We sell building sets for children of eight and up. For next season we want a remote-controlled four-wheel toy rover, built from stud bricks, with a dish and a head that turn.

1. It is driven from a phone over Bluetooth, runs at 50 to 80 mm/s and turns on the spot on a table or short carpet.
2. The dish sweeps round by itself while the rover drives, one turn in 7 to 15 seconds. The head turns on command.
3. At most 140 mm long, 100 wide and 140 high, however the dish and head stand. At most 180 g.
4. It clears a 5 mm edge lying between its wheels.
5. It must join the bricks customers own: studs 4.8 mm across and 1.7 high at 8 mm pitch, plates 3.2 high, bricks 9.6 high, cross axles 4.8 over arms 1.8 thick in 4.9 holes, and module 1 gears.
6. Supply 3.7 V, about 1 W in play, 45 minutes on a charge. It charges from the 5 V micro-USB B lead we already pack.
7. A child builds it without tools, can't connect it the wrong way round, and can reuse the powered units in other models. The working parts should be in plain view, as the set teaches how things move.
8. EN 71 and EN IEC 62115 apply. The battery may be reached only with a tool. A child will lean on the body with 50 N.
9. 20,000 sets a year. Works cost at most 15 euros a set, tooling apart.
10. The maker is a mid-sized toy firm with a toolroom, plastics and rubber presses, printing and packing lines. It buys stampings, turned parts, die castings, springs, wire goods, motors and assembled electronics from regular suppliers.

**Design reasoning**

**Turning on the spot**

The rover has to spin in its own length, so I start with the steering. A steered front axle needs a steering motor and linkage, and still can't turn on the spot. If each side has its own motor, two motors do both jobs and the rover steers by skidding. Skidding costs torque. At 150 g it weighs 1.5 N. With a grip of 1.0 each side can push at most 0.74 N before its tyres slide, which on an 18.5 mm radius is 14 mN·m.

A 12 x 10 mm micro gearmotor gives 15 mN·m rated at 100 rpm. Coupled straight to a 37 mm wheel it would run at 194 mm/s, far too fast, with no torque to spare. An 8-tooth pinion on a 24-tooth gear brings that to 33 rpm and 65 mm/s, and gives 15 x 3 x 0.72 = 32 mN·m a side. The tyres slide long before the motor labours.

Both wheels of a side should pull, otherwise the idle pair only drags. The driven 24-tooth gear therefore sits midway as an idler and meshes with a 24-tooth gear on each wheel axle. Two such gears mesh at 24 mm, exactly three studs, so every axle falls on the brick grid. An 8-tooth idler would give a 32 mm wheelbase, less than one tyre. With 24 teeth the wheelbase is 48 and the tyres stand 11 mm apart.

The gears also set the wheel size. Their tips reach 12.8 mm from the axle, so a 5 mm edge needs a wheel radius over 17.8. The 37 mm tyre leaves 5.7 mm under the gears.

**Carrying the wheels**

The two sides turn independently, so each wheel has a half axle, with a flat head sunk in the inner beam. One beam gives a 6.2 mm land, and 0.1 play lets the axle cock 0.9 degrees. Two beams side by side give 14.2 mm over both lands, and 0.4 degrees. Two plates under the four beams stop the wheels from splaying them.

With 50 N on the middle of the body each wheel takes 12.5 N, 18.1 mm outside the last land. That is 226 N·mm on a section modulus of about 7.1 mm³, or 32 MPa. Acetal would carry that, and it runs dry in ABS holes, so the other axles are acetal. Pressed on a rear corner, the rover tips back on its rear wheels. One of them takes 50 x 49.1 / 66.4 = 37 N, and the stress is 94 MPa, which is beyond acetal's yield and could bend the axle for good. The brick system fixes the axle's section but not its material, so the wheel axle is nylon with 50% glass, good for about 150 MPa in room air. Its wear on the ABS holes has to be tested.

**Meshes that the grid won't place exactly**

The motors lie in cubes two bricks high on top of the beams, with their axes 9.8 mm above the cube's underside. That puts the pinion 15.8 mm from the idler, where module 1 asks for 16. Other 8:24 meshes come out at 15.7 and 16.3. I would rather shape the teeth than take the other axles off the grid. The 24-tooth gear has teeth 1.2 thick and the pinion 1.6, so at 15.7 about 0.15 mm of backlash is left, and at 16.3 the teeth still overlap by 1.6. The price is paid between two 24-tooth gears: 0.74 mm of backlash, about 3.5 degrees at each wheel. A toy can live with that.

The pinions are nylon, to run against acetal. Nylon swells in room air, so their cross holes are moulded 0.05 tight where the others are 0.02. The worms, nylon too, still have 0.02 and need the same.

**A dish without a fourth motor**

The head has to obey on command, so it gets its own motor, standing upright at the front and turning the neck directly. The dish only has to move while the rover drives. A fourth motor, cube, lead and output for that would spend the cost target on a slow sweep. I take the motion from the right wheel motor instead. Its pinion also drives a 24-tooth gear above it, which passes the motion at 1:1 to a worm shaft under the deck. The worm turns a 16-tooth gear on the mast, 12 mm away. The dish makes 6.25 rpm, one turn in 9.6 s.

The tilt is set by hand on a click hinge: two springy acetal cheeks with a tooth each, and 16 notches round the lug.

**Units a child can pull off and reuse**

Each of the three motors has its own cube, all alike, 2 x 4 studs, in clear polycarbonate so that the motor shows. The wheel gears stay in view for the same reason. An acetal coupler takes the 3 mm D shaft at one end and a cross axle at the other. Its 10 mm collar stays behind the case wall, so pulling out an axle can't pull the coupler off. The cube is welded shut by ultrasound; a welder isn't among the maker's listed machines, so one must be bought or the work sent out.

The head motor's cube hangs by four studs in an upright bracket. One seat is round and three are slots pointing at it, so unequal shrinkage doesn't spoil the fit.

The battery cube, 4 x 4 studs, holds a 230 mAh lithium polymer cell, the Bluetooth controller, the charger and the switch. Four screws from below close it. Three two-wire leads run from its top to the motors, with keyed 2.54 mm plugs. The controller cuts any output that takes over 0.15 A for a second. All three motors stalled draw 3 x 0.22 = 0.66 A, and the cell can give 1.15 A.

**Moulds, and pieces that work twice**

At 20,000 sets, with pieces that must grip alike every time, injection moulding is the only sensible route for the plastic. Bricks and rims are ABS; pins, most axles and most gears acetal; tyres and aerial an elastomer, and the aerial bends aside when knocked. Moulding asks for draft of 0.6 degrees, hollow undersides and even walls. Long cross holes therefore grip only on a short ring and open with the draft either way.

There are still 39 moulded shapes, so I make pieces do several jobs. The deck plate is also the tie plate. The wheel axle carries the worm. Two spare worms are ribbed sleeves on the mast and neck. One 24-tooth gear serves seven times and one wedge five times. Motors, cell, switch, connectors and screws are bought.

**Building and opening it**

The factory closes the cubes. The child pushes the headed axles through the inner beams from inside, adds outer beams and gears, and ties the two sides together. Bracket and cubes follow, then pinions and leads, the worm shaft between its two bricks, mast and deck. The deck is pressed together on the table first, because it overhangs its bricks. Dish, head and wheels come last. For service the battery cube opens with a screwdriver; a failed motor means a new motor cube.

**Against the list**

- Speed: 65 mm/s at rated torque, but a motor running light nears 100 / (1 - 15/50) = 143 rpm, or 92 mm/s: missed until the controller throttles it. Its software and the phone app are still to come. Turning on the spot: torque met, 32 against 14 mN·m; carpet to be tested.
- Dish: met once throttled, 9.6 s a turn at 65 mm/s; running light it would take 6.7. It stops and reverses with the right motor, and a child who twists it by hand works against the worm, so the mast needs a slip clutch.
- Head: met, but nothing senses its position, so it can't find the centre by itself.
- Size: met. Length is about 121 mm at worst, with the dish laid flat to the rear and the head turned; width 84.4; height about 125 with the dish at 60 degrees.
- Mass: estimated at 150 g against 180; to be weighed.
- 5 mm edge: met, 5.7 mm.
- Brick fit: met in the sizes. Grips of 0.02 mm mean that the moulds must be tuned finely.
- Running time: 0.23 Ah x 3.7 V = 0.85 Wh, or 51 minutes at 1 W; met by calculation with a new cell. Once it has lost an eighth of its capacity, it falls short of 45 minutes, so a larger cell has to go in. Charging by micro-USB: met.
- Building without tools, keyed plugs, visible works: met. The three outlets are alike, though, so a child can still swap two leads; outlets and leads need marks. Reusable units: met in part, as a motor cube's axle lies 0.8 mm above the holes of a brick on a plate; the output's height must be reworked, and the gear train with it.
- Battery behind screws: met. Leaning load: the wheel axles hold by calculation, at 32 MPa in the middle of the body and up to 94 MPa on a corner, rear or front, against about 150 MPa. Beams and stud joints are to be tested.
- Toy standards: missed while the gears are open, as they can nip a fingertip. Clear covers must keep fingers out of every mesh, and add shapes to mould. Their shape and how they are held have to be worked out: wall and play together get 2.3 mm between the teeth and the tyres, 1.4 at the motor pinions, and 0.7 mm between the gears and the 5 mm edge. The rest of the standards is to be tested. The leads bend to about 1.5 mm radius at their tightest and need a flexing test.
- Cost: not costed; bought parts, moulding and packing must be added up before release. The geared dish, the shared pieces and the common motor cube serve it; 39 different shapes to mould, sort and pack work against it.

**Open points**

The model below doesn't have this yet:

- Gear covers: no release without them.
- Slip clutch, larger cell, marked outlets and leads, new output height with a gear train to suit, tighter worm holes.
- Controller software that limits the speed, and the phone app.

design.py (build123d, millimetres) builds the pieces and their assembly, and ends with product, the parts list, where each made piece names the folder of its shop programs. Its other words: bodies: what moves as one, the first standing still; joins: how the copies of a body hold; joints: a tree, each at 0 in the pose drawn; holds_by: the pair that keeps a setting, or hand, or load; stops: copies that meet at the end of a range; couples: gears, screws, belts and cables; followers: pushed along until they touch; rolls: how it runs on the floor; cables: drawn only; order: each copy with the way it comes from, and how far; show: about six seconds of the product at work; along: threaded on before the wire is fixed; limbs: a latch, tab or flap that bends as part of its piece; yearly: how many are made in a year; spec: the ratings, loads, sizes and flows of such a product; drives: what moves each axis. Part 1 of 2:

FILE: design.py
"""Brick-built four-wheel rover: skid steering by two motor cubes, a dish geared to the right motor, a head on a third motor."""

import math

from build123d import *


# Brick system: these faces mate with the common 8 mm stud bricks
PITCH = 8
GAP = 0.1  # each side of a brick stands back from the grid
PLATE_H = 3.2
BRICK_H = 9.6
STUD_D = 4.8
STUD_H = 1.7
STUD_BORE = 3
GRIP = 0.02  # interference of studs and axles, which go on and off by hand; the moulds are tuned to it
SEAT_H = 2  # straight depth of a stud seat
ROOF = PLATE_H - SEAT_H
TUBE_D = PITCH * math.sqrt(2) - STUD_D + GRIP  # underside tube, between four studs
TUBE_BORE = 4.5  # leaves a wall that fills
PEG_D = PITCH - STUD_D + GRIP  # underside peg, between two studs
PEG_BORE = 1.4
DIMPLE_D = 2.6  # cores out a stud from below
HOLE_D = 4.9  # cross hole
HOLE_Z = 5.8
HOLE_BOSS = 6.8
CBORE_D = 6.2
CBORE_H = 0.8
DRAFT = 0.6
SHUT_OFF = 3  # lean of a notch's edges, where a mould's halves shut on each other
CORNER = 0.3
INNER_R, INNER_CORNER = 0.5, 0.8  # fillets and upright corners inside a chassis beam
EDGE = 0.15
LEAD_IN = 0.3

# Cross axles, bushes and pins
AXLE_D = 4.8
AXLE_ARM = 1.8
AXLE_SHORT = 0.4  # an axle is this much shorter than its studs
AXLE_NOSE = 0.8
FLANK_LEAD = 0.2  # lead-in on each flank of an axle's nose and of a cross hole's mouth
MOTOR_AXLE_L = 13
AXLE_HEAD_D, AXLE_HEAD_H = 6, 0.7
AXLE_SEAT = 1.2  # width of the ring that grips in a cross hole
BUSH_D = 7.2
BUSH_WAIST = 6.4
BUSH_FLANGE = 1.2
PIN_L = 7.7  # from the face that the collar is sunk in
PIN_BORE = 3.1
PIN_FLAT = 2.5  # from the axis to a flat on the collar, which keeps the gate's vestige off the counterbore
PIN_SLOT = 1
PIN_SLOT_L = 6.2
PIN_RIDGE_D, PIN_RIDGE = 5, (5.7, 6.5)  # only this ridge on the prongs grips: diameter, from, to

# Gears, module 1
MODULE = 1
PRESSURE_ANGLE = 20
GEAR_TEETH, MAST_TEETH, PINION_TEETH = 24, 16, 8
TOOTH = {GEAR_TEETH: (1.2, 12.8, 10.4, 0), MAST_TEETH: (1.25, 8.75, 6.7, 0), PINION_TEETH: (1.6, 5.15, 2.8, 0.1)}  # thickness, tip and root radius, undercut; 8 and 24 teeth run at the grid's 15.7 to 16.3
GEAR_FACE = 3.8
GEAR_HUB_L = 7.8
GEAR_HUB_D = 6.8
GEAR_RIM_D = 18.8
GEAR_WEB = 1.4
GEAR_BOSS_D, GEAR_BOSS_L = 6.6, 7  # shorter than the hub, which takes the thrust
GEAR_MARK_D = 1.6
GEAR_SLOT = 1
GEAR_SLOT_R = 7.6
GEAR_SLOT_END = 1.6
MAST_GEAR_RIM_D = 10.8
PINION_FACE = 5.6
PINION_HUB_D = 5.5
PINION_SWELL = 0.03  # the nylon pinion's cross hole widens by this in room air, so it is moulded that much tighter
WORM_D = 9.8
WORM_ROOT_D = 6.2
WORM_L = 15.8
WORM_LEAD = math.pi * MODULE
WORM_CREST = 0.6
WORM_RUN_OUT = 1.1

# Wheels
TYRE_D = 37
TYRE_W = 18
TYRE_SIDE_D = 32  # where the tread meets the side wall
TYRE_MOUTH_D = 22.8
TYRE_LUGS = 16
TYRE_BAND = 5.2  # unbroken band round the crown
TYRE_CROWN = 9.6
TYRE_STEP = 1
TYRE_NOTCH_W = 3.2
TYRE_NOTCH_H = 1.8
TYRE_ROOM_D = 29
TYRE_ROOM_W = 13
TYRE_STRETCH = 0.5
RIM_D = 17.6
RIM_W = 10
RIM_WALL = 1.5
RIM_RIB_D = 19.6
RIM_RIB_W = 5.2
RIM_WEB = 1.6
RIM_HUB_D = 7.1  # leaves a wall that fills
RIM_HUB_IN, RIM_HUB_OUT = 9.3, 3.6  # from the wheel's middle plane
RIM_HOLES = [(2.4, 4.2), (1.3, 6.4)]  # diameter, radius of its circle

# Slopes, lamp and aerial
SLOPE_LIP = 1.7
CURVE_H = 6.5
WEDGE_H = 6.1
WEDGE_TOE = 0.8  # flat part of the roof inside
STALK_DROP = 0.7  # an eye stalk's axis lies under its plate's underside
STALK_D = 7.2
STALK_WAIST = 6.8  # leaves a wall that fills
STALK_CBORE_H = 0.5
LAMP_RING_D = 7.4
DOME_D = 6.7  # leaves a wall that fills
DOME_Z = 3
AERIAL_D = 1.5
AERIAL_PIVOT_Z = 4.4
AERIAL_DISC_D = 3.2
AERIAL_L = 14.4
AERIAL_BALL_D = 2.6
AERIAL_SLOT = 1.7
AERIAL_PIP_D, AERIAL_PIP, AERIAL_PINCH = 1.3, 0.5, 0.1  # diameter, depth behind the shoulder, squeeze at each end
AERIAL_SWING = 90
AERIAL_BACK = 82  # there its ball lies on a stud of the deck
NOTCH_W = 4.3  # in the round tile's rim

# Dish and head
DISH_TILT = 45
DISH_NOTCH_W = 7
FINGER_W = 2.5
FINGER_H = 4.8
FINGER_L = 5
FINGER_GROOVE = 1
FINGER_REACH = 10.4  # from the finger plate's middle
BLOCK_H = 2 * PLATE_H
LUG_X = 12
LUG_R = 2.8
LUG_W = 3.2
FORK_D = 7.4
FORK_PIVOT_Z = 12.5
FORK_FLOOR_Z = 9.4
FORK_ROOT_Z, FORK_SLIT = 7.2, 1  # slits beside the floor give the cheeks their spring length
FORK_R = 3.4
FORK_SOCKET = 6
FORK_RIBS = 4
FORK_RIB_PITCH = 1.7
FORK_GROOVE, FORK_CHANNEL = 0.4, 1.8
STUB_D, STUB_H, STUB_RAMP = 3, 0.3, 25  # the cheeks' pivots snap this far into the lug
CLICKS, CLICK_R, CLICK_L, CLICK_H = 16, 2.3, 1.05, 0.25  # detent: notches round the lug, and a tooth's place, length and depth
NECK_GAP = 1
HEAD_WEB = 3
HEAD_MARK_D, HEAD_MARK_AT = 0.6, (-3.85, -5.5)  # dimple in the web
EYE_D = 11.2
EYE_FLANGE = 2.3
EYE_GROOVE_D = 7.6
EYE_RING = (7.4, 9.4, 1)  # recess in each face: inner and outer diameter, depth
EYE_WEB = 0.9
BRACKET_H = 15.8
SLOT_PLAY = 0.2  # at each end of the bracket's slots

# Motor and battery cubes
CUBE_H = 2 * BRICK_H
CUBE_WALL = 1.2
CUBE_ROOF = 1.6
CUBE_ROOM_Z = CUBE_H - CUBE_ROOF
CUBE_HOLE_Z = PLATE_H + HOLE_Z
MOTOR_CORNER = 1.6
BATTERY_CORNER = 4
RIB = 1.2
PLAY = 0.1  # on each side of what a case traps
SIDE_RIB_X = 4
LIP_H = 0.8
TAB_W, TAB_Z = 3, 5.5  # four tabs of the motor cube's base stand in notches of its case
DIRECTOR = 0.3  # height of the ridge that melts in the ultrasonic weld
OUTPUT_Z = 9.8  # motor axis over the cube's underside
COUPLER_D = 8.6
COUPLER_PLAY = 0.2
COLLAR_D = 10  # keeps the coupler in its case
TONGUE_W = 10.6  # the base's half of the coupler's bearing, at its top
MOTOR_FRONT = 7.5  # the gearbox's front plate, from the cube's middle
MOTOR_W, MOTOR_H = 12, 10  # N10 gear motor
GEARBOX_L, CAN_L = 9, 12
MOTOR_BACK = MOTOR_FRONT - GEARBOX_L - CAN_L
SHAFT_D, SHAFT_FLAT, SHAFT_L = 3, 2.5, 4
SHAFT_BOSS_D, SHAFT_BOSS_H = 3.9, 0.6
TERMINAL_Y = 3.5
TERMINAL_L = 0.8  # the tags are bent flat
CONTACT_PITCH = 2.54  # polarised two-pin plugs and sockets at the 2.54 mm header pitch
CONTACT, CONTACT_GRIP = 0.64, 0.04
KEY_W, KEY_Y = 0.7, 0.7  # the plug's key, off the line of its pins
SOCKET_W, SOCKET_T, SOCKET_L, SOCKET_TAIL, TAIL_T = 5.1, 2.5, 5, 2.2, 0.3
SOCKET_Z = 16.2
PLUG_L, PLUG_PIN_L = 5, 5.2
PIN_WINDOW = (4, 2.3)
LINK_T, LINK_CORNER = 0.8, 0.5  # the board in each motor cube
LINK_Z = SOCKET_Z - TAIL_T / 2 - LINK_T
LINK_PEG_X, LINK_PEG_D = -5, 1.6
LINK_WIRE_X, LINK_WIRE_Y, LINK_WIRE_HOLE = -7.6, 4.4, 0.8
CELL_SIZE = (20, 22, 7)  # 702020 pouch with its protection board
CELL_Y = 2.3  # clear of the antenna at the board's other end
CELL_HEAD = (17, 3.5, 0.5, 3.6)  # its protection board under tape: width, length, underside, top
CELL_TAPE = 0.3
CELL_GAP = 0.6  # to the fence that it is laid against
CELL_SOCKET_AT, CELL_SOCKET, CELL_PLUG = (6.9, 11), (4.3, 5.4, 1.4), (4.3, 4.2, 1.1)  # JST ACH, three ways
CELL_PITCH, CELL_BLADE = 1.2, (1.2, 0.4)  # its contacts
CELL_PLUG_SHIFT = 0.8  # the plug stands out of the socket
CELL_NOTCH = (0, 4, 2)  # for the cell's leads in the board's edge: x, width, depth
BOARD_SIZE, BOARD_T, BOARD_CORNER = 28.8, 1, 2.5
BOARD_Z = CUBE_ROOM_Z - PLAY - SOCKET_L - BOARD_T
POST_AT, POST_D, POST_FOOT_D, POST_FOOT_Z = 12.2, 3.7, 4.7, 5
SCREW_D, SCREW_L, SCREW_HEAD_D, SCREW_HEAD_H = 1.7, 14, 3.2, 1.4  # four close the battery cube
SCREW_Z = 3.4  # the heads lie above the studs that the cube stands on
SCREW_HOLE_D, SCREW_PILOT_D, SCREW_WELL_D = 1.9, 1.35, 3.6
OUTLET_X, OUTLET_PITCH = 12, 5.3  # the three motor outputs
OUTLET_HOLE_D = 1
SWITCH_AT = (-11.9, -4.6)
SWITCH_L, SWITCH_W, SWITCH_H = 10.6, 4.5, 4.4
SWITCH_PINS, SWITCH_LEGS = (-3, -1, 1, 3), (-5.1, 5.1)
SWITCH_PIN_HOLE, SWITCH_LEG_HOLE = 0.9, 1.5
LEVER_W, LEVER_T, LEVER_L, LEVER_STEP = 2, 1.5, 3, 2
USB_Y, USB_W, USB_H = 6.1, 8.4, 3.2  # opening for a micro-USB B plug
STATUS_X, LAMP_WINDOW = -6, (5, 2)  # the three status lamps and their window in the left wall
WIRE_D = 1.6
COIL_R = 1.4  # of the head motor's lead
EASE = 0.1  # share of a twist over which it sets in
INNER_WIRE_D = 0.7

# Layout
AXLE_Z = TYRE_D / 2
AXLE_X = GEAR_TEETH * MODULE  # idler to wheel axle
BEAM_STUDS = 10
BEAM_Z = AXLE_Z - HOLE_Z
OUTER_BEAM_X = -PITCH  # a second beam on each side bears the axles next to their gears
TIE_X = (2 * PITCH, -3 * PITCH)  # two plates across the four beams keep the wheels from splaying them
CUBE_Z = BEAM_Z + BRICK_H
TOP_Z = CUBE_Z + CUBE_H
MOTOR_X = PITCH  # two cubes head to tail; the left one's gear train matches the right
MOTOR_Z = CUBE_Z + OUTPUT_Z
BATTERY_X = -4 * PITCH
SIDE_Y = 1.5 * PITCH  # outer stud row
END_PLAY = 0.2
GEAR_Y = 2 * PITCH - GAP + END_PLAY  # inner face of every open gear, and the coupler's nose
COUPLER_Z = SHAFT_BOSS_H + PLAY  # over the gearbox's front plate
COUPLER_L = GEAR_Y - MOTOR_FRONT - COUPLER_Z
COUPLER_SOCKET = GEAR_Y - MOTOR_FRONT - SHAFT_L - PLAY  # an axle stops on its floor, clear of the shaft
COLLAR_Z = COUPLER_L - 2 * END_PLAY - CUBE_WALL - GAP - RIB / 2  # its middle
WHEEL_Y = GEAR_Y + GEAR_HUB_L + RIM_HUB_IN
TRANSFER_X, TRANSFER_Z = -1.5 * PITCH, TOP_Z + HOLE_Z
WORM_X, WORM_Z = -3.5 * PITCH, TOP_Z + PLATE_H + HOLE_Z  # the worm on this shaft and the mast's gear lie under the deck
RAIL_Z = TOP_Z + PLATE_H + BRICK_H  # the two plates that carry the deck
DECK_Z = RAIL_Z + PLATE_H
AERIAL_X = -2.5 * PITCH
LAMP_Z = TOP_Z + BRICK_H
MAST_X = -5 * PITCH
MAST_STUDS = 5.5
SLEEVE_Z = DECK_Z + 2 * PLATE_H + END_PLAY
FORK_Z = SLEEVE_Z + WORM_L
MAST_Z = FORK_Z + FORK_SOCKET - (MAST_STUDS * PITCH - AXLE_SHORT)
HALF_BUSH_Z = DECK_Z - END_PLAY - PITCH / 2
BRACKET_X = 3.5 * PITCH
HEAD_CUBE_X = 3 * PITCH + CUBE_H  # its underside, which faces forward
HEAD_CUBE_Z = CUBE_Z + PLATE_H + 2 * PITCH - GAP
HEAD_X = HEAD_CUBE_X - OUTPUT_Z
NECK_Z = HEAD_CUBE_Z + 2 * PITCH - GAP
HEAD_AXLE_Z = NECK_Z + END_PLAY - COUPLER_SOCKET
EYE_Z = NECK_Z + END_PLAY + WORM_L + NECK_GAP + PITCH - GAP
EYE_Y = PITCH / 2 - GAP + PLATE_H + STALK_DROP
RIGHT, LEFT = -1, 1


def meshed(turn, teeth, at, mate_teeth, mate_at, near=0):
    """The angle, close to near, at which a gear stands in mesh with one that stands at turn."""
    line = math.degrees(math.atan2(mate_at[1] - at[1], mate_at[0] - at[0]))
    angle, step = line + 180 + 180 / mate_teeth + (line - turn) * teeth / mate_teeth, 360 / mate_teeth
    return angle + step * round((near - angle) / step)


TRANSFER_TURN = 76
MOTOR_TURN = {RIGHT: meshed(TRANSFER_TURN, GEAR_TEETH, (TRANSFER_X, TRANSFER_Z), PINION_TEETH, (-MOTOR_X, MOTOR_Z), 45)}
IDLER_TURN = meshed(MOTOR_TURN[RIGHT], PINION_TEETH, (-MOTOR_X, MOTOR_Z), GEAR_TEETH, (0, AXLE_Z), 50)
MOTOR_TURN[LEFT] = meshed(IDLER_TURN, GEAR_TEETH, (0, AXLE_Z), PINION_TEETH, (MOTOR_X, MOTOR_Z))
WHEEL_TURN = meshed(IDLER_TURN, GEAR_TEETH, (0, AXLE_Z), GEAR_TEETH, (AXLE_X, AXLE_Z), 40)
WORM_TURN = meshed(TRANSFER_TURN, GEAR_TEETH, (TRANSFER_X, TRANSFER_Z), PINION_TEETH, (WORM_X, WORM_Z), -45)
DISH_PAN = -360 / MAST_TEETH * ((180 - WORM_TURN) / 360 + 3)  # a tooth of the mast gear lies in the worm's groove


def span(studs):
    return studs * PITCH - 2 * GAP


def seat(studs):
    return (studs - 1) * PITCH + STUD_D - GRIP


def grid(nx, ny):
    return [((i - (nx - 1) / 2) * PITCH, (j - (ny - 1) / 2) * PITCH) for i in range(nx) for j in range(ny)]


def corners(x, y):
    return [(i * x, j * y) for i in (-1, 1) for j in (-1, 1)]


def inside(studs, z):
    """Half the room in a cube's case at height z."""
    return span(studs) / 2 - CUBE_WALL - (z - PLATE_H) * math.tan(math.radians(DRAFT))


def at_foot(width, z):
    """The width at a case's rim of a notch or tongue that is so wide at height z."""
    return width + 2 * (z - PLATE_H) * math.tan(math.radians(SHUT_OFF))


# Features: each works on the part that is being built


def block(length, width, z0, z1, at=((0, 0),), corner=0, taper=0, plane=Plane.XY, mode=Mode.ADD):
    """Rectangles extruded from z0 to z1; they narrow by taper on the way."""
    with BuildSketch(plane.offset(z0)) as outline:
        with Locations(*at):
            RectangleRounded(length, width, corner) if corner else Rectangle(length, width)
    extrude(outline.sketch, amount=z1 - z0, taper=taper, mode=mode)


def posts(d, z0, z1, at=((0, 0),), taper=0, plane=Plane.XY, mode=Mode.ADD):
    """Round posts or holes, d across at z0; they narrow by taper toward z1."""
    far = d - 2 * abs(z1 - z0) * math.tan(math.radians(taper))
    low, high = (d, far) if z1 > z0 else (far, d)
    with Locations(*[plane.location * Pos(x, y, (z0 + z1) / 2) for x, y in at]):
        Cone(low / 2, high / 2, abs(z1 - z0), mode=mode) if taper else Cylinder(d / 2, abs(z1 - z0), mode=mode)


def turned(profile, mode=Mode.ADD):
    """A profile of (radius, z) revolved about z."""
    with BuildSketch(Plane.XZ) as section:
        with BuildLine():
            Polyline(*profile, close=True)
        make_face()
    revolve(section.sketch, Axis.Z, mode=mode)


def both_ends(half):
    """A profile and its mirror image in z = 0."""
    return [*half, *[(r, -z) for r, z in reversed(half)]]


def studs(at, z, hollow=False, roof=ROOF, solid=()):
    posts(STUD_D, z, z + STUD_H, at)
    fillet(edges().filter_by(GeomType.CIRCLE).filter_by(lambda e: abs(e.center().Z - z - STUD_H) < 1e-4), LEAD_IN)
    if hollow:
        posts(STUD_BORE, z, z + STUD_H, at, mode=Mode.SUBTRACT)
    else:
        posts(DIMPLE_D, z - roof, z - GAP, [p for p in at if p not in solid], 4 * DRAFT, mode=Mode.SUBTRACT)


def stud_seat(mouth, depth, at=((0, 0),), plane=Plane.XY):
    """A round seat for a stud, with its lead-in; a negative depth runs against the plane's normal."""
    posts(STUD_D - GRIP, mouth, mouth + depth, at, plane=plane, mode=Mode.SUBTRACT)
    posts(STUD_D - GRIP + LEAD_IN, mouth, mouth + math.copysign(LEAD_IN, depth), at, 30, plane, Mode.SUBTRACT)


def stud_slot(mouth, depth, at, angle, plane):
    """A seat that grips a stud between its flanks only, and leaves it play along angle."""
    for wider, deep, taper in ((0, depth, 0), (LEAD_IN, math.copysign(LEAD_IN, depth), 30)):
        with BuildSketch(plane.offset(mouth)) as slot:
            with Locations(at):
                SlotCenterToCenter(2 * SLOT_PLAY, STUD_D - GRIP + wider, rotation=angle)
        extrude(slot.sketch, amount=deep, taper=taper, mode=Mode.SUBTRACT)


def tubes(at, top, d=TUBE_D, bore=TUBE_BORE):
    """Underside tubes: straight outside where they grip, with a lead-in below, drafted above and inside."""
    posts(d, LEAD_IN, SEAT_H, at)
    posts(d, LEAD_IN, 0, at, 30)
    if top > SEAT_H + GAP:
        posts(d, SEAT_H, top, at, -DRAFT)
    posts(bore, 0, min(top, 3 * bore), at, DRAFT, mode=Mode.SUBTRACT)


def bearing_tubes(at):
    """Through holes in a plate: their tubes are fuller, and scalloped where they grip the studs."""
    posts(STALK_D, 0, SEAT_H, at)
    posts(STUD_D - GRIP, 0, SEAT_H, sorted({(x + dx, y + dy) for x, y in at for dx, dy in grid(2, 2)}), mode=Mode.SUBTRACT)
    posts(HOLE_D, 0, PLATE_H, at, mode=Mode.SUBTRACT)


def skirt(nx, ny, height, corner, room, depth=SEAT_H):
    """The outside of a plate or brick, and the seat under it, whose corners have the radius room."""
    block(span(nx), span(ny), 0, height, corner=corner, taper=DRAFT)
    fillet(edges().group_by(Axis.Z)[-1], EDGE)
    block(seat(nx), seat(ny), 0, depth, corner=room, mode=Mode.SUBTRACT)
    block(seat(nx) + LEAD_IN, seat(ny) + LEAD_IN, 0, LEAD_IN, corner=room and room + LEAD_IN / 2, taper=30, mode=Mode.SUBTRACT)


def shell(nx, ny, height=PLATE_H, corner=CORNER):
    """The hollow body of a plate or brick, with the tubes or pegs that grip the studs under it."""
    skirt(nx, ny, height, corner, STUD_D / 2 - GAP if corner > CUBE_WALL else 0)
    if height > PLATE_H:
        block(seat(nx), seat(ny), SEAT_H, height - ROOF, taper=DRAFT, mode=Mode.SUBTRACT)
    if ny > 1:
        tubes(grid(nx - 1, ny - 1), height - ROOF)
    else:
        tubes(grid(nx - 1, 1), height - ROOF, PEG_D, PEG_BORE)


def cross(d=AXLE_D, arm=AXLE_ARM):
    with BuildSketch() as section:
        Rectangle(d + 1, arm)
        Rectangle(arm, d + 1)
        Circle(d / 2, mode=Mode.INTERSECT)
    return section.sketch


def cross_hole(z0, z1, low=-AXLE_SEAT / 2, high=AXLE_SEAT / 2, grip=GRIP):
    """Seat of a cross axle: the flanks carry the torque, a ring from low to high grips the arms' tips, and the rest widens by the draft to a flared mouth."""
    extrude(Pos(Z=low) * cross(AXLE_D - grip), amount=high - low, mode=Mode.SUBTRACT)
    for start, end in ((low, z0), (high, z1)):
        if abs(end - start) > GAP:
            wider, throat = 2 * abs(end - start) * math.tan(math.radians(DRAFT)), end - math.copysign(LEAD_IN, end - start)
            sections = [(start, AXLE_D - grip, AXLE_ARM), (throat, AXLE_D + wider, AXLE_ARM + wider), (end, AXLE_D + wider + GAP / 2, AXLE_ARM + wider + 2 * FLANK_LEAD)]
            loft([Pos(Z=z) * cross(d, arm) for z, d, arm in sections], ruled=True, mode=Mode.SUBTRACT)


def teeth(count):
    """Outline of an involute gear with a tooth on +x."""
    thick, tip, root, undercut = TOOTH[count]
    base = count * MODULE / 2 * math.cos(math.radians(PRESSURE_ANGLE))
    involute = lambda a: math.tan(a) - a
    half = lambda r: thick / (count * MODULE) + involute(math.radians(PRESSURE_ANGLE)) - involute(math.acos(min(1, base / r)))
    polar = lambda r, a: (r * math.cos(a), r * math.sin(a))
    radii, step = [base + (tip - base) * (k / 3) ** 1.5 for k in range(4)], 2 * math.pi / count
    with BuildLine() as tooth:
        for side in (-1, 1):
            foot, neck, flank = [polar(r, side * (half(base) - less / r)) for r, less in ((root, 0), ((root + base) / 2, undercut), (base, 0))]
            ThreePointArc(foot, neck, flank) if undercut else Line(foot, flank)
            Spline(*[polar(r, side * half(r)) for r in radii])
        Line(polar(tip, -half(tip)), polar(tip, half(tip)))
        ThreePointArc(polar(root, half(base)), polar(root, step / 2), polar(root, step - half(base)))
    with BuildSketch() as outline:
        make_face([edge.rotate(Axis.Z, k * 360 / count) for k in range(count) for edge in tooth.edges()])
    return outline.sketch


def hub(d, z0, z1, at=((0, 0),)):
    """A boss that narrows from z = 0 toward both its ends."""
    posts(d, 0, z0, at, DRAFT)
    posts(d, 0, z1, at, DRAFT)


def diagonal(radius):
    return corners(radius / math.sqrt(2), radius / math.sqrt(2))


# Bricks, plates and slopes


def plate(nx, ny):
    with BuildPart() as part:
        shell(nx, ny)
        studs(grid(nx, ny), PLATE_H)
    return part.part


def make_plate_1x2():
    return plate(2, 1)


def make_plate_1x4():
    return plate(4, 1)


def make_deck_plate():
    with BuildPart() as deck:
        shell(4, 2)
        studs(grid(4, 2), PLATE_H)
        bearing_tubes(grid(3, 1))
    return deck.part


def hole_bosses(holes, mode=Mode.ADD):
    """Bosses round a brick's cross holes, carried up to the roof."""
    high = BRICK_H - HOLE_Z - ROOF / 2
    with BuildSketch(Plane.XZ) as bosses:
        with Locations(*[(x, HOLE_Z) for x, _ in holes]):
            Circle(HOLE_BOSS / 2)
            Trapezoid(HOLE_BOSS + GAP, high, 90 - math.degrees(math.atan(GAP / 2 / high)), rotation=180, align=(Align.CENTER, Align.MAX))
    extrude(bosses.sketch, amount=STUD_D / 2 + GAP, both=True, mode=mode)


def brick_holes(holes):
    at, width = [(x, HOLE_Z) for x, _ in holes], span(1) / 2
    posts(HOLE_D, -width, width, at, plane=Plane.XZ, mode=Mode.SUBTRACT)
    for side in (-1, 1):
        posts(CBORE_D, side * (width - CBORE_H), side * width, at, plane=Plane.XZ, mode=Mode.SUBTRACT)


def make_chassis_beam():
    """It carries the axles, so its walls, roof and bosses meet in fillets inside."""
    holes, depth, top = grid(BEAM_STUDS - 1, 1), STUD_H + GAP, BRICK_H - ROOF
    with BuildPart() as room:
        block(seat(BEAM_STUDS), seat(1), depth, top, corner=INNER_CORNER, taper=DRAFT)
        hole_bosses(holes, Mode.SUBTRACT)
        along_walls = room.edges().filter_by_position(Axis.X, -seat(BEAM_STUDS) / 2 + PITCH / 4, seat(BEAM_STUDS) / 2 - PITCH / 4).filter_by(lambda e: abs(e.center().Y) > GAP and e.center().Z > SEAT_H)
        fillet(along_walls + room.edges().group_by(Axis.Z)[-1], INNER_R)
    with BuildPart() as beam:
        skirt(BEAM_STUDS, 1, BRICK_H, CORNER, INNER_CORNER, depth)
        add(room.part, mode=Mode.SUBTRACT)
        posts(PEG_D, LEAD_IN, HOLE_Z, holes)
        posts(PEG_D, LEAD_IN, 0, holes, 30)
        posts(PEG_BORE, 0, HOLE_Z - HOLE_BOSS / 2, holes, DRAFT, mode=Mode.SUBTRACT)
        studs(grid(BEAM_STUDS, 1), BRICK_H, hollow=True)
        brick_holes(holes)
    return beam.part


def make_two_hole_brick():
    with BuildPart() as brick:
        shell(2, 1, BRICK_H)
        hole_bosses(grid(2, 1))
        studs(grid(2, 1), BRICK_H, hollow=True)
        brick_holes(grid(2, 1))
    return brick.part


def round_shell(size, notch_w):
    """A round plate's body; its rim is notched where the studs under it would stand in the way."""
    posts(span(size), 0, SEAT_H)
    posts(span(size), SEAT_H, PLATE_H, taper=DRAFT)
    fillet(edges().group_by(Axis.Z)[-1], EDGE)
    posts(seat(size), 0, SEAT_H, mode=Mode.SUBTRACT)
    with BuildSketch() as notches:
        with PolarLocations(span(size) / 2, 4, 45):
            Rectangle(PITCH / 2, notch_w)
    extrude(notches.sketch, amount=SEAT_H, mode=Mode.SUBTRACT)


def make_round_tile():
    with BuildPart() as tile:
        round_shell(2, NOTCH_W)
        bearing_tubes([(0, 0)])
    return tile.part


def make_dish_plate():
    with BuildPart() as dish:
        round_shell(4, DISH_NOTCH_W)
        tubes([(x, y) for x, y in grid(3, 3) if x * y == 0], SEAT_H)
        studs([(x, y) for x, y in grid(4, 4) if min(abs(x), abs(y)) < PITCH], PLATE_H)
        bearing_tubes([(0, 0)])
    return dish.part


def make_finger_plate():
    with BuildPart() as petal:
        shell(2, 1)
        block(FINGER_W - 2 * CORNER, FINGER_L, 0, PLATE_H - CORNER, [(0, span(1) / 2 + FINGER_L / 2 - CORNER)])
        block(FINGER_W, FINGER_L, 0, FINGER_H, [(0, FINGER_REACH - FINGER_L / 2)], taper=DRAFT)
        fillet(petal.edges().group_by(Axis.Z)[-1].filter_by(Axis.X), 2 * CORNER)
        block(FINGER_GROOVE, FINGER_L + 1, FINGER_H, FINGER_H - CORNER, [(0, FINGER_REACH - FINGER_L / 2)], taper=10, mode=Mode.SUBTRACT)
        studs(grid(2, 1), PLATE_H)
    return petal.part


def make_wedge_slope():
    """Low along +y, high along -y."""
    half, rise = span(1) / 2, (WEDGE_H - SLOPE_LIP) / span(1)
    with BuildPart() as wedge:
        block(span(2), span(1), 0, WEDGE_H, corner=CORNER, taper=DRAFT)
        top = Plane((0, half, SLOPE_LIP), z_dir=(0, rise, 1))
        split(bisect_by=top, keep=Keep.BOTTOM)
        block(seat(2), seat(1), 0, STUD_H + GAP, mode=Mode.SUBTRACT)
        with BuildSketch(Plane.YZ):  # the roof inside follows the slope
            edge, wall = seat(1) / 2, STUD_H + GAP
            Polygon((-edge, wall), (edge - WEDGE_TOE, wall), (-edge + GAP / 2, wall + rise * (seat(1) - WEDGE_TOE)), align=None)
        extrude(amount=seat(2) / 2 - GAP, both=True, mode=Mode.SUBTRACT)
    return wedge.part


def make_curved_slope():
    """Low at +x; the high half steps over a plate."""
    half = span(2) / 2
    with BuildPart() as slope:
        with BuildSketch(Plane.XZ):
            with BuildLine():
                Polyline((half, SLOPE_LIP), (half, 0), (GAP, 0), (0, PLATE_H), (-half, PLATE_H), (-half, CURVE_H))
                TangentArc((-half, CURVE_H), (half, SLOPE_LIP), tangent=(1, 0))
            make_face()
        extrude(amount=span(1) / 2, both=True)
        block(span(2), span(1), 0, CURVE_H + GAP, corner=CORNER, taper=DRAFT, mode=Mode.INTERSECT)
        block(seat(1), seat(1), 0, STUD_H + END_PLAY, [(PITCH / 2, 0)], mode=Mode.SUBTRACT)
        stud_seat(PLATE_H, STUD_H + END_PLAY, [(-PITCH / 2, 0)])
    return slope.part


def make_bracket():
    """A smooth 2x3 foot with a wall for the head motor's studs: one round seat locates them, and three slots that point at it take up unequal shrinkage."""
    face = HEAD_CUBE_X - CUBE_H - BRACKET_X
    with BuildPart() as bracket:
        shell(3, 2)
        block(PLATE_H, span(2) - GAP, PLATE_H, PLATE_H + BRACKET_H, [(face - PLATE_H / 2, 0)], CORNER, DRAFT)
        (y0, z0), *others = [(y, HEAD_CUBE_Z - CUBE_Z - PITCH + z) for y, z in grid(2, 2)]
        stud_seat(face, -PLATE_H, [(y0, z0)], Plane.YZ)
        for y, z in others:
            stud_slot(face, -PLATE_H, (y, z), math.degrees(math.atan2(z - z0, y - y0)), Plane.YZ)
    return bracket.part


def make_eye_plate():
    """A 1x2 plate with a pin socket that points to +y."""
    start, axis = span(1) / 2, Plane((0, 0, -STALK_DROP), x_dir=(1, 0, 0), z_dir=(0, 1, 0))
    end = start + span(1)
    with BuildPart() as part:
        shell(2, 1)
        studs(grid(2, 1), PLATE_H)
        posts(STALK_WAIST, start, end, plane=axis)
        posts(STALK_D, start, start + BUSH_FLANGE, plane=axis)
        posts(STALK_D, end - BUSH_FLANGE, end, plane=axis)
        with BuildSketch(axis.offset(start)):  # the root, in the plate's wall
            Circle(STALK_D / 2)
            with Locations((0, -STALK_DROP)):
                Rectangle(STALK_D, STALK_D, align=(Align.CENTER, Align.MAX), mode=Mode.INTERSECT)
        extrude(amount=-LEAD_IN)
        posts(HOLE_D, start, end, plane=axis, mode=Mode.SUBTRACT)
        posts(CBORE_D, end - STALK_CBORE_H, end, plane=axis, mode=Mode.SUBTRACT)
    return part.part


def make_lamp_plate():
    """A 1x2 plate with one stud, and a cross hole in a ring in place of the other."""
    stud, ring = grid(2, 1)
    at, width, high = [(ring[0], HOLE_Z)], span(1) / 2 - EDGE, HOLE_Z - PLATE_H + GAP
    with BuildPart() as part:
        shell(2, 1)
        studs([stud], PLATE_H)
        with BuildSketch(Plane.XZ):
            with Locations(*at):
                Circle(LAMP_RING_D / 2 - GAP / 2)
                Trapezoid(LAMP_RING_D, high, 90 - math.degrees(math.atan(GAP / 2 / high)), align=(Align.CENTER, Align.MAX))
        extrude(amount=width, both=True)
        posts(HOLE_D, -span(1), span(1), at, plane=Plane.XZ, mode=Mode.SUBTRACT)
        for side in (-1, 1):
            posts(CBORE_D, side * (width - STALK_CBORE_H), side * span(1), at, plane=Plane.XZ, mode=Mode.SUBTRACT)
    return part.part


def aerial_grooves(mode):
    """Up from the stud seat to the pivot: their round ends are the square shoulders that the aerial's pips catch under."""
    with BuildSketch(Plane.XZ) as groove:
        with Locations((0, AERIAL_PIVOT_Z)):
            Circle((AERIAL_PIP_D + GAP) / 2)
            Trapezoid(AERIAL_PIP_D + 2 * GAP, AERIAL_PIVOT_Z - STUD_H, 90 - math.degrees(math.atan(GAP / 2 / (AERIAL_PIVOT_Z - STUD_H))), align=(Align.CENTER, Align.MAX))
    extrude(groove.sketch, amount=AERIAL_SLOT / 2 + AERIAL_PIP, both=True, mode=mode)


def make_aerial_base():
    with BuildPart() as dome:
        posts(DOME_D, 0, DOME_Z)
        with Locations((0, 0, DOME_Z)):
            Sphere(DOME_D / 2, arc_size1=0, align=(Align.CENTER, Align.CENTER, Align.MIN))
        stud_seat(0, STUD_H + GAP)
        with BuildSketch(Plane.XZ):  # the slot clears the aerial's disc; its floor is the stop
            with Locations((0, AERIAL_PIVOT_Z)):
                Circle(AERIAL_DISC_D / 2 + GAP)
            with Locations((0, AERIAL_PIVOT_Z - (AERIAL_D - GAP) / 2)):
                Rectangle(2 * DOME_D, DOME_D, align=(Align.CENTER, Align.MIN))
        extrude(amount=AERIAL_SLOT / 2, both=True, mode=Mode.SUBTRACT)
        aerial_grooves(Mode.SUBTRACT)
    return dome.part


def make_aerial():
    """Of a stiff elastomer, so that a knock bends it aside; its two pips ramp in from above, catch in the dome and keep the setting."""
    reach, r = AERIAL_SLOT / 2 + AERIAL_PIP + AERIAL_PINCH, AERIAL_PIP_D / 2
    with BuildPart() as aerial:
        posts(AERIAL_PIP_D, -reach, reach, plane=Plane.XZ)
        with BuildSketch(Plane.YZ):
            Polygon((AERIAL_D / 2 - GAP, -r - GAP), (reach + GAP, 0), (reach + GAP, r + GAP), (-reach - GAP, r + GAP), (-reach - GAP, 0), (GAP - AERIAL_D / 2, -r - GAP), align=None)
        extrude(amount=AERIAL_PIP_D, both=True, mode=Mode.INTERSECT)
        posts(AERIAL_DISC_D, -AERIAL_D / 2, AERIAL_D / 2, plane=Plane.XZ)
        posts(AERIAL_D - GAP, 0, AERIAL_L)
        with Locations((0, 0, AERIAL_L)):
            Sphere(AERIAL_BALL_D / 2)
    return aerial.part


# Axles, bushes and pins


def axle(length, headed=False):
    """A cross axle; each free end tapers on its tips and flanks."""
    noses = [(length - AXLE_NOSE, length)] + ([] if headed else [(AXLE_NOSE, 0)])
    start = 0 if headed else AXLE_NOSE
    with BuildPart() as part:
        extrude(Pos(Z=start) * cross(), amount=length - AXLE_NOSE - start)
        for full, tip in noses:
            loft([Pos(Z=full) * cross(), Pos(Z=tip) * cross(AXLE_D - 2 * AXLE_NOSE, AXLE_ARM - 2 * FLANK_LEAD)], ruled=True)
        if headed:
            posts(AXLE_HEAD_D, 0, AXLE_HEAD_H)  # runs in a brick's counterbore
    return part.part


def make_wheel_axle():
    return axle(5 * PITCH - AXLE_SHORT, True)


def make_idler_axle():
    return axle(3 * PITCH - AXLE_SHORT, True)


def make_transfer_axle():
    return axle(2 * PITCH - AXLE_SHORT, True)


def make_motor_axle():
    return axle(MOTOR_AXLE_L)


def make_head_axle():
    return axle(4 * PITCH - AXLE_SHORT)


def make_mast_axle():
    return axle(MAST_STUDS * PITCH - AXLE_SHORT)


def make_half_bush():
    end = PITCH / 4
    with BuildPart() as part:
        turned(both_ends([(0, end), (BUSH_D / 2 - LEAD_IN, end), (BUSH_D / 2, end - LEAD_IN), (BUSH_D / 2, end - BUSH_FLANGE), (BUSH_WAIST / 2, end - BUSH_FLANGE - LEAD_IN)]))
        cross_hole(-end, end)
    return part.part


def pin_collar(z0, z1):
    posts(AXLE_HEAD_D, z0, z1)
    split(bisect_by=Plane.XZ.offset(PIN_FLAT), keep=Keep.BOTTOM)


def pin_leg(side):
    """A hollow leg of a pin: it slides in its hole, and a ridge near the tips of its two prongs springs against the wall."""
    r, ridge, (low, high) = AXLE_D / 2, PIN_RIDGE_D / 2, PIN_RIDGE
    turned([(radius, side * z) for radius, z in ((0, 0), (r, 0), (r, low - 2 * LEAD_IN), (ridge, low), (ridge, high), (r, PIN_L - LEAD_IN), (r - EDGE, PIN_L), (0, PIN_L))])
    block(2 * HOLE_D, PIN_SLOT, side * (PIN_L - PIN_SLOT_L), side * PIN_L, mode=Mode.SUBTRACT)
    posts(PIN_BORE, side * PIN_L, 0, taper=DRAFT, mode=Mode.SUBTRACT)


def make_eye_pin():
    with BuildPart() as pin:
        pin_collar(-STALK_CBORE_H, CBORE_H)
        pin_leg(1)
        pin_leg(-1)
    return pin.part


def make_lamp_pin():
    with BuildPart() as pin:
        pin_collar(-CBORE_H, 0)
        posts(STUD_D, 0, STUD_H)
        fillet(pin.edges().group_by(Axis.Z)[-1], LEAD_IN)
        pin_leg(-1)
        posts(STUD_BORE, 0, STUD_H, mode=Mode.SUBTRACT)
    return pin.part


# Gears


def make_gear_24():
    end = GEAR_HUB_L / 2
    with BuildPart() as gear:
        extrude(teeth(GEAR_TEETH), amount=GEAR_FACE / 2, both=True)
        for side in (-1, 1):
            posts(GEAR_RIM_D, side * GEAR_WEB / 2, side * GEAR_FACE / 2, taper=-5, mode=Mode.SUBTRACT)
        posts(GEAR_HUB_D, -end, end)
        posts(GEAR_BOSS_D, -GEAR_BOSS_L / 2, GEAR_BOSS_L / 2, grid(2, 2))
        posts(HOLE_D, -end, end, grid(2, 2), mode=Mode.SUBTRACT)
        cross_hole(-end, end)
        block(2 * GEAR_SLOT_R, GEAR_SLOT, -end, end, mode=Mode.SUBTRACT)  # lets the hub spring on its axle
        posts(GEAR_SLOT_END, -end, end, [(-GEAR_SLOT_R, 0), (GEAR_SLOT_R, 0)], mode=Mode.SUBTRACT)
        posts(GEAR_MARK_D, GEAR_WEB / 2, GEAR_WEB / 2 - EDGE, [(0, -GEAR_SLOT_R), (0, GEAR_SLOT_R)], mode=Mode.SUBTRACT)  # shallow dimples in the web
    return gear.part


def make_gear_16():
    end = GEAR_HUB_L / 2
    with BuildPart() as gear:
        extrude(teeth(MAST_TEETH), amount=GEAR_FACE / 2, both=True)
        for side in (-1, 1):
            posts(MAST_GEAR_RIM_D, side * GEAR_WEB / 2, side * GEAR_FACE / 2, taper=-5, mode=Mode.SUBTRACT)
        posts(GEAR_HUB_D, -end, end)
        cross_hole(-end, end)
    return gear.part


def make_pinion():
    end = GEAR_HUB_L / 2
    with BuildPart() as pinion:
        extrude(teeth(PINION_TEETH), amount=PINION_FACE / 2, both=True)
        for side in (-1, 1):
            posts(PINION_HUB_D, side * PINION_FACE / 2, side * end)
        cross_hole(-end, end, grip=GRIP + PINION_SWELL)
    return pinion.part


def make_worm():
    """One right-handed start; the groove crosses +x at z = 0."""
    outer, root, flank = WORM_D / 2 + GAP, WORM_ROOT_D / 2, math.tan(math.radians(PRESSURE_ANGLE))
    mouth = (WORM_LEAD - WORM_CREST) / 2 + GAP * flank
    floor = mouth - (outer - root) * flank
    with BuildPart() as groove:
        with BuildLine() as path:
            Helix(WORM_LEAD, WORM_LEAD, outer)
        with BuildSketch(Plane.XZ):
            Polygon((root, -floor), (outer, -mouth), (outer, mouth), (root, floor), align=None)
        sweep(path=path.line, is_frenet=True)
    with BuildPart() as worm:
        Cylinder(WORM_D / 2, WORM_L, rotation=(0, 0, 45))
        for turn in range(-3, 3):
            add(Pos(Z=turn * WORM_LEAD) * groove.part, mode=Mode.SUBTRACT)
        with BuildSketch(Plane.XZ) as feather:  # the thread ends blunt, where it would run out too thin to fill
            with Locations((root + GAP / 2, WORM_L / 2 - WORM_RUN_OUT)):
                Rectangle(outer - root, WORM_LEAD, align=Align.MIN)
        for flip in (0, 180):
            revolve(feather.sketch.rotate(Axis.X, flip), Axis.Z.located(Rot(flip, 0, 0)), 120, mode=Mode.SUBTRACT)
        cross_hole(-WORM_L / 2, WORM_L / 2)
    return worm.part


# Wheels


def make_rim():
    """The wheel's middle plane is z = 0, its outer face +z."""
    r, end = RIM_D / 2, RIM_W / 2
    lean = end * math.tan(math.radians(DRAFT))
    with BuildPart() as rim:
        half = [(r - RIM_WALL, end), (r - lean - EDGE, end), (r - lean, end - EDGE), (r, RIM_RIB_W / 2), (RIM_RIB_D / 2 - lean, RIM_RIB_W / 2 - LEAD_IN)]
        turned([(r - RIM_WALL - lean, 0), *half, (RIM_RIB_D / 2, 0), *both_ends(half)[len(half):]])
        posts(RIM_D - RIM_WALL, -RIM_WEB, 0)
        hub(RIM_HUB_D, -RIM_HUB_IN, RIM_HUB_OUT)
        for d, radius in RIM_HOLES:
            posts(d, 0, RIM_HUB_OUT, diagonal(radius), -DRAFT, mode=Mode.SUBTRACT)
            posts(d, 0, -RIM_HUB_IN, diagonal(radius), -DRAFT, mode=Mode.SUBTRACT)
        cross_hole(-RIM_HUB_IN, RIM_HUB_OUT)
    return rim.part


def make_tyre():
    r, side, bead = TYRE_D / 2, TYRE_W / 2, (RIM_D - TYRE_STRETCH) / 2
    with BuildPart() as tyre:
        turned(both_ends([(TYRE_ROOM_D / 2, TYRE_ROOM_W / 2 - 1), (TYRE_ROOM_D / 2 - 1, TYRE_ROOM_W / 2), (TYRE_MOUTH_D / 2 + 1, TYRE_ROOM_W / 2), (RIM_RIB_D / 2 + GAP, RIM_RIB_W / 2), (bead, RIM_RIB_W / 2), (bead, RIM_W / 2), (TYRE_MOUTH_D / 2, side), (TYRE_SIDE_D / 2, side),
                          (r - TYRE_STEP - LEAD_IN, side - 1.5), (r - TYRE_STEP, TYRE_CROWN / 2), (r - LEAD_IN, TYRE_CROWN / 2), (r, TYRE_BAND / 2)]))
        for way in (1, -1):  # the notches of the two shoulders are staggered
            with BuildPart(mode=Mode.PRIVATE) as cutter:
                with BuildSketch(Plane.XZ):
                    with BuildLine():
                        Polyline((r - TYRE_NOTCH_H, way * TYRE_BAND / 2), (r + 1, way * TYRE_BAND / 2), (r + 1, way * (side + 1)), (TYRE_SIDE_D / 2 - 0.7, way * (side + 1)), (r - TYRE_NOTCH_H - LEAD_IN, way * TYRE_CROWN / 2), close=True)
                    make_face()
                extrude(amount=TYRE_NOTCH_W / 2, both=True)
            with PolarLocations(0, TYRE_LUGS, (1 - way) * 90 / TYRE_LUGS):
                add(cutter.part, mode=Mode.SUBTRACT)
    return tyre.part


# Dish and head


def make_mast_fork():
    """Half of a click hinge: each springy cheek has a pivot that snaps into the dish's lug, and above it a tooth that drops into the lug's notches."""
    cheek, r = LUG_W / 2 + GAP, FORK_D / 2
    tooth = 2 * (CLICK_H + GAP)
    with BuildPart() as fork:
        posts(FORK_D, 0, FORK_PIVOT_Z + FORK_R)
        with BuildSketch(Plane.XZ):
            Polygon((-FORK_D, 0), (FORK_D, 0), (FORK_D, FORK_FLOOR_Z), (r, FORK_FLOOR_Z + 1), (FORK_R, FORK_PIVOT_Z), (-FORK_R, FORK_PIVOT_Z), (-r, FORK_FLOOR_Z + 1), (-FORK_D, FORK_FLOOR_Z), align=None)
            with Locations((0, FORK_PIVOT_Z)):
                Circle(FORK_R)
        extrude(amount=FORK_D, both=True, mode=Mode.INTERSECT)
        for z in (FORK_RIB_PITCH * (k + 0.5) for k in range(FORK_RIBS)):  # grooves between the grip ribs
            turned([(r + GAP, z - 0.6), (r + GAP, z + 0.6), (r - FORK_GROOVE, z + 0.2), (r - FORK_GROOVE, z - 0.2)], Mode.SUBTRACT)
        for side in (-1, 1):  # a channel crosses the ribs on each side
            block(FORK_CHANNEL, FORK_RIBS * FORK_RIB_PITCH, side * r, side * (r - FORK_GROOVE - GAP), [(0, FORK_RIBS * FORK_RIB_PITCH / 2 - GAP)], taper=10, plane=Plane.YZ, mode=Mode.SUBTRACT)
        block(2 * FORK_D, 2 * cheek, FORK_FLOOR_Z, FORK_PIVOT_Z + FORK_R, mode=Mode.SUBTRACT)
        with BuildSketch(Plane.YZ):
            with Locations(*[(side * (cheek - FORK_SLIT / 2), FORK_ROOT_Z) for side in (-1, 1)]):
                RectangleRounded(FORK_SLIT, FORK_PIVOT_Z - FORK_ROOT_Z, FORK_SLIT / 2 - GAP, align=(Align.CENTER, Align.MIN))
        extrude(amount=FORK_D, both=True, mode=Mode.SUBTRACT)
        with BuildPart(mode=Mode.PRIVATE) as stub:  # ramped toward the fork's mouth
            posts(STUB_D, -cheek, STUB_H - LUG_W / 2, [(0, FORK_PIVOT_Z)], 45, Plane.XZ)
            split(bisect_by=Plane((0, cheek, FORK_PIVOT_Z + STUB_D / 2 + GAP), z_dir=(0, 1, -math.tan(math.radians(STUB_RAMP)))))
        with PolarLocations(0, 2):
            add(stub.part)
        for side in (-1, 1):
            block(tooth + GAP, CLICK_L + 2 * GAP, side * cheek, side * (LUG_W / 2 - CLICK_H), [(0, FORK_PIVOT_Z + CLICK_R)], taper=45, plane=Plane.XZ)
        cross_hole(0, FORK_SOCKET, FORK_SOCKET - AXLE_NOSE - AXLE_SEAT, FORK_SOCKET)
    return fork.part


def make_dish_block():
    """A 2x2 block with the click hinge's lug: a pivot seat and a ring of notches in each face."""
    with BuildPart() as part:
        shell(2, 2, BLOCK_H)
        studs(grid(2, 2), BLOCK_H)
        with BuildSketch(Plane.XZ):
            with Locations((LUG_X, LUG_R)):
                Circle(LUG_R)
                Rectangle(LUG_X - span(2) / 2 + LEAD_IN, 2 * LUG_R, align=(Align.MAX, Align.CENTER))
                Circle(STUB_D / 2 - STUB_H - GAP, mode=Mode.SUBTRACT)
        extrude(amount=LUG_W / 2, both=True)
        for side in (-1, 1):
            posts(STUB_D - GAP, side * LUG_W / 2, side * (LUG_W / 2 - STUB_H - GAP), [(LUG_X, LUG_R)], 45, Plane.XZ, Mode.SUBTRACT)
            with BuildSketch(Plane.XZ.offset(side * LUG_W / 2)):
                with Locations((LUG_X, LUG_R)):
                    with PolarLocations(CLICK_R + LEAD_IN / 2, CLICKS):
                        Rectangle(CLICK_L + LEAD_IN + GAP, 2 * CLICK_H + GAP)
            extrude(amount=-side * CLICK_H, taper=45, mode=Mode.SUBTRACT)
    return part.part


def make_head_block():
    """The neck's axle runs along z; two holes across it take the eye plates' studs."""
    r, end = span(1) / 2, span(2) / 2
    holes = [(-PITCH, z) for _, z in grid(1, 2)]
    with BuildPart() as head:
        posts(BUSH_D + 2 * GAP, -end, end)
        with BuildSketch(Plane.XZ) as eyes:
            with Locations((-PITCH, 0)):
                SlotOverall(span(2) - 2 * GAP, span(1) - 2 * GAP, rotation=90)
        extrude(eyes.sketch, amount=r, both=True, taper=DRAFT)
        block(PITCH - AXLE_D / 2 - RIB, span(2) - 4 * GAP, -HEAD_WEB / 2, HEAD_WEB / 2, [(-(PITCH + AXLE_D / 2 + RIB) / 2 + LEAD_IN, 0)], plane=Plane.XZ)
        for side in (-1, 1):  # each stud grips at the mouth of its hole
            stud_seat(side * r, -side * SEAT_H, holes, Plane.XZ)
            posts(STUD_D - 2 * LEAD_IN, side * (r - SEAT_H), 0, holes, 4 * DRAFT, plane=Plane.XZ, mode=Mode.SUBTRACT)
        posts(HEAD_MARK_D, HEAD_WEB / 2, HEAD_WEB / 2 - EDGE, [HEAD_MARK_AT], plane=Plane.XZ, mode=Mode.SUBTRACT)
        cross_hole(-end, end)
    return head.part


def make_eye():
    end, (ring_in, ring_out, depth) = span(1) / 2, EYE_RING
    with BuildPart() as eye:
        turned(both_ends([(HOLE_D / 2, end - CBORE_H), (CBORE_D / 2, end - CBORE_H), (CBORE_D / 2, end), (ring_in / 2, end), (ring_in / 2 + GAP, end - depth), (ring_out / 2 - GAP, end - depth), (ring_out / 2, end),
                          (EYE_D / 2 - LEAD_IN, end), (EYE_D / 2, end - LEAD_IN), (EYE_D / 2, end - EYE_FLANGE + GAP), (EYE_GROOVE_D / 2, end - EYE_FLANGE - LEAD_IN)]))
        for side in (-1, 1):  # four webs cross each recess
            with BuildSketch(Plane.XY.offset(side * (end - depth))):
                with PolarLocations((ring_in + ring_out) / 4, 4, 45):
                    Rectangle((ring_out - ring_in) / 2 + LEAD_IN, EYE_WEB)
            extrude(amount=side * (depth - EDGE))
    return eye.part

# Motor cube: x along the motor, output at +x, studs up


def case(nx, ny, corner):
    """The open-bottomed box of a cube, which stands on its base."""
    block(span(nx), span(ny), PLATE_H, CUBE_H, corner=corner, taper=DRAFT)
    fillet(edges().group_by(Axis.Z)[-1], LEAD_IN)
    block(2 * inside(nx, PLATE_H), 2 * inside(ny, PLATE_H), PLATE_H, CUBE_ROOM_Z, corner=corner - CUBE_WALL, taper=DRAFT, mode=Mode.SUBTRACT)


def base(nx, ny, corner):
    """A cube's base: a plate without studs, with a lip that locates the case."""
    shell(nx, ny, corner=corner)
    long, wide = inside(nx, PLATE_H) - PLAY, inside(ny, PLATE_H) - PLAY
    block(2 * long, 2 * wide, PLATE_H, PLATE_H + LIP_H, corner=corner - CUBE_WALL, taper=10)
    block(2 * (long - RIB), 2 * (wide - RIB), PLATE_H, PLATE_H + LIP_H, mode=Mode.SUBTRACT, corner=max(corner - CUBE_WALL - RIB, 0))


def tongue(x, y, width, top):
    """A wall on a cube's base that closes a notch in the case's end; it is width wide at its foot, and its flanks lean as the notch's do."""
    with BuildPart(mode=Mode.PRIVATE) as wall:
        block(CUBE_WALL + GAP, width + GAP, PLATE_H, top, [(x, y)], taper=DRAFT)
        block(PITCH, width, PLATE_H, top, [(x, y)], taper=SHUT_OFF, mode=Mode.INTERSECT)
    add(wall.part)


REAR_SOCKET_X = -inside(4, SOCKET_Z + SOCKET_T / 2) + PLAY  # the sockets' faces
SIDE_SOCKET_Y = -inside(2, SOCKET_Z + SOCKET_T / 2) + PLAY
LINK_BACK, LINK_FRONT = REAR_SOCKET_X + SOCKET_L + PLAY, MOTOR_FRONT - RIB - PLAY
LINK_NOTCH_X, LINK_NOTCH_Y = SOCKET_W / 2 + LINK_CORNER, SIDE_SOCKET_Y + SOCKET_L + PLAY
LINK_OUTLINE = [(LINK_BACK, -MOTOR_W / 2), (-LINK_NOTCH_X, -MOTOR_W / 2), (-LINK_NOTCH_X, LINK_NOTCH_Y), (LINK_NOTCH_X, LINK_NOTCH_Y), (LINK_NOTCH_X, -MOTOR_W / 2), (LINK_FRONT, -MOTOR_W / 2), (LINK_FRONT, MOTOR_W / 2), (LINK_BACK, MOTOR_W / 2)]
LINK_WIRES = [(LINK_WIRE_X, side * LINK_WIRE_Y) for side in (-1, 1)]


def motor_notches(mode):
    """They open downward: four for the base's tabs, and one for its tongue, which ends in the upper half of the coupler's bearing."""
    end = span(4) / 2 - CUBE_WALL / 2
    block(at_foot(TAB_W + 2 * PLAY, TAB_Z), 2 * CUBE_WALL, PLATE_H, TAB_Z + PLAY, corners(PITCH, span(2) / 2 - CUBE_WALL / 2), taper=SHUT_OFF, mode=mode)
    block(2 * CUBE_WALL, at_foot(TONGUE_W + 2 * PLAY, OUTPUT_Z), PLATE_H, OUTPUT_Z, [(end, 0)], taper=SHUT_OFF, mode=mode)
    posts(COUPLER_D + COUPLER_PLAY, end - CUBE_WALL, end + CUBE_WALL, [(0, OUTPUT_Z)], plane=Plane.YZ, mode=mode)


def make_motor_case():
    """The round holes in its sides and rear are seats for the studs of bricks; the motor lies a stud's height behind them."""
    top, end, side = OUTPUT_Z + MOTOR_H / 2 + PLAY, span(4) / 2, span(2) / 2
    wall, beside, through = side - CUBE_WALL / 2, MOTOR_W / 2 + PLAY, CUBE_WALL + LEAD_IN
    with BuildPart() as part:
        case(4, 2, MOTOR_CORNER)
        studs(grid(4, 2), CUBE_H, roof=CUBE_ROOF, solid=[(x, y) for x, y in grid(4, 2) if abs(x) < PITCH])  # solid over the ribs
        for way in (-1, 1):
            stud_seat(way * side, -way * through, [(x, CUBE_HOLE_Z) for x, _ in grid(3, 1)], Plane.XZ)
        stud_seat(-end, through, [(0, CUBE_HOLE_Z)], Plane.YZ)
        motor_notches(Mode.SUBTRACT)
        block(*PIN_WINDOW, -end, 0, [(0, SOCKET_Z)], plane=Plane.YZ, mode=Mode.SUBTRACT)
        block(*PIN_WINDOW, 0, side, [(0, SOCKET_Z)], plane=Plane.XZ, mode=Mode.SUBTRACT)
        # ribs beside the motor and its board; a rib and a peg hold the motor down
        block(RIB + GAP, wall - beside, CUBE_ROOM_Z, TAB_Z + 1, corners(SIDE_RIB_X, (wall + beside) / 2), taper=DRAFT)
        block(RIB, PITCH, CUBE_ROOM_Z, top, [(MOTOR_FRONT - RIB / 2, 0)], taper=DRAFT)
        posts(LINK_PEG_D, CUBE_ROOM_Z, top, [(LINK_PEG_X, 0)], DRAFT)
    return part.part


def make_motor_base():
    under, end, side = OUTPUT_Z - MOTOR_H / 2, span(4) / 2 - CUBE_WALL / 2 - EDGE / 2, span(2) / 2 - CUBE_WALL / 2
    with BuildPart() as part:
        base(4, 2, MOTOR_CORNER)
        block(RIB, PITCH - 2, PLATE_H, under, [(-PITCH, 0), (MOTOR_FRONT - RIB / 2 - PLAY, 0)])  # the motor lies on these
        block(RIB - GAP, PITCH - 2, PLATE_H, under + 1.4, [(MOTOR_BACK - PLAY - (RIB - GAP) / 2 + PLAY / 2, 0)])  # stop behind the can, backed by the case's end wall
        block(RIB, 2, PLATE_H, under + 1, [(MOTOR_FRONT + PLAY + RIB / 2, y * MOTOR_H / 2) for y in (-1, 1)])  # stops in front of the gearbox
        block(TAB_W, RIB, PLATE_H, TAB_Z, corners(PITCH, side - 2 * GAP), taper=DRAFT)
        tongue(end - GAP, 0, at_foot(TONGUE_W, OUTPUT_Z), OUTPUT_Z - PLAY)
        posts(COUPLER_D + COUPLER_PLAY, end - CUBE_WALL, end + CUBE_WALL, [(0, OUTPUT_Z)], plane=Plane.YZ, mode=Mode.SUBTRACT)
        # energy directors of the weld, along both sides and the rear
        for length, places in ((2 * PITCH - TAB_W - 1, [(0, y * side) for y in (-1, 1)]), (PITCH / 2, corners(1.5 * PITCH, side))):
            block(length, 2 * DIRECTOR + GAP, PLATE_H, PLATE_H + DIRECTOR, places, taper=45)
        block(2 * DIRECTOR + GAP, MOTOR_W, PLATE_H, PLATE_H + DIRECTOR, [(CUBE_WALL / 2 - span(4) / 2, 0)], taper=45)
    return part.part


def make_link_board():
    """Joins a cube's two sockets, whose tails lie on it, to the motor's two wires."""
    with BuildPart() as board:
        with BuildSketch() as outline:
            Polygon(*LINK_OUTLINE, align=None)
            fillet(outline.vertices(), LINK_CORNER)
        extrude(amount=LINK_T)
        posts(LINK_PEG_D + 2 * PLAY, 0, LINK_T, [(LINK_PEG_X, 0)], mode=Mode.SUBTRACT)
        posts(LINK_WIRE_HOLE, 0, LINK_T, LINK_WIRES, mode=Mode.SUBTRACT)
    return board.part


def make_coupler():
    """Stands on z = 0 with its socket up; the D bore takes the motor's 3 mm shaft, and the collar lies behind the case's wall."""
    length, floor = COUPLER_L, COUPLER_L - COUPLER_SOCKET
    with BuildPart() as coupler:
        for end in (0, length):
            posts(COUPLER_D, COLLAR_Z, end, taper=DRAFT)
        levels = coupler.edges().group_by(Axis.Z)
        chamfer([*levels[0], *levels[-1]], LEAD_IN)
        posts(COLLAR_D, COLLAR_Z - RIB / 2, COLLAR_Z + RIB / 2)
        cross_hole(floor, length, floor, floor + AXLE_NOSE + AXLE_SEAT)
        with BuildSketch():
            Circle((SHAFT_D - GRIP) / 2)
            with Locations((0, SHAFT_FLAT - SHAFT_D / 2 - GRIP / 2)):
                Rectangle(SHAFT_D, SHAFT_D, align=(Align.CENTER, Align.MIN), mode=Mode.SUBTRACT)
        extrude(amount=floor, mode=Mode.SUBTRACT)
        chamfer(coupler.faces().sort_by(Axis.Z)[0].inner_wires()[0].edges(), LEAD_IN)
    return coupler.part


def make_gearmotor():
    """Bought. The gearbox's front plate lies on z = 0, the can at -z."""
    back = -GEARBOX_L - CAN_L
    with BuildPart() as motor:
        for z in (0, -GEARBOX_L + 1):
            block(MOTOR_W, MOTOR_H, z - 1, z, corner=0.5)
        posts(2, -GEARBOX_L + 1, -1, [(4.9, -3.9), (-4.9, 3.9)])
        posts(5.4, -GEARBOX_L + 1, -4.4, [(-1.8, -1.8), (2.6, 1.9)])  # the middle gears
        posts(SHAFT_BOSS_D, 0, SHAFT_BOSS_H)
        posts(1.6, -1, 0, [(-4.5, 0), (4.5, 0)], mode=Mode.SUBTRACT)  # its M1.6 holes stay empty
        posts(SHAFT_D + 0.06, -1, SHAFT_BOSS_H, mode=Mode.SUBTRACT)
        with BuildSketch(Plane.XY.offset(-GEARBOX_L)):
            Circle(MOTOR_W / 2)
            Rectangle(MOTOR_W + 1, MOTOR_H, mode=Mode.INTERSECT)
        extrude(amount=-CAN_L)
        posts(4, back - TERMINAL_L, back)
        block(0.4, 1.5, back - TERMINAL_L, back, [(-TERMINAL_Y, 0), (TERMINAL_Y, 0)])
    return motor.part
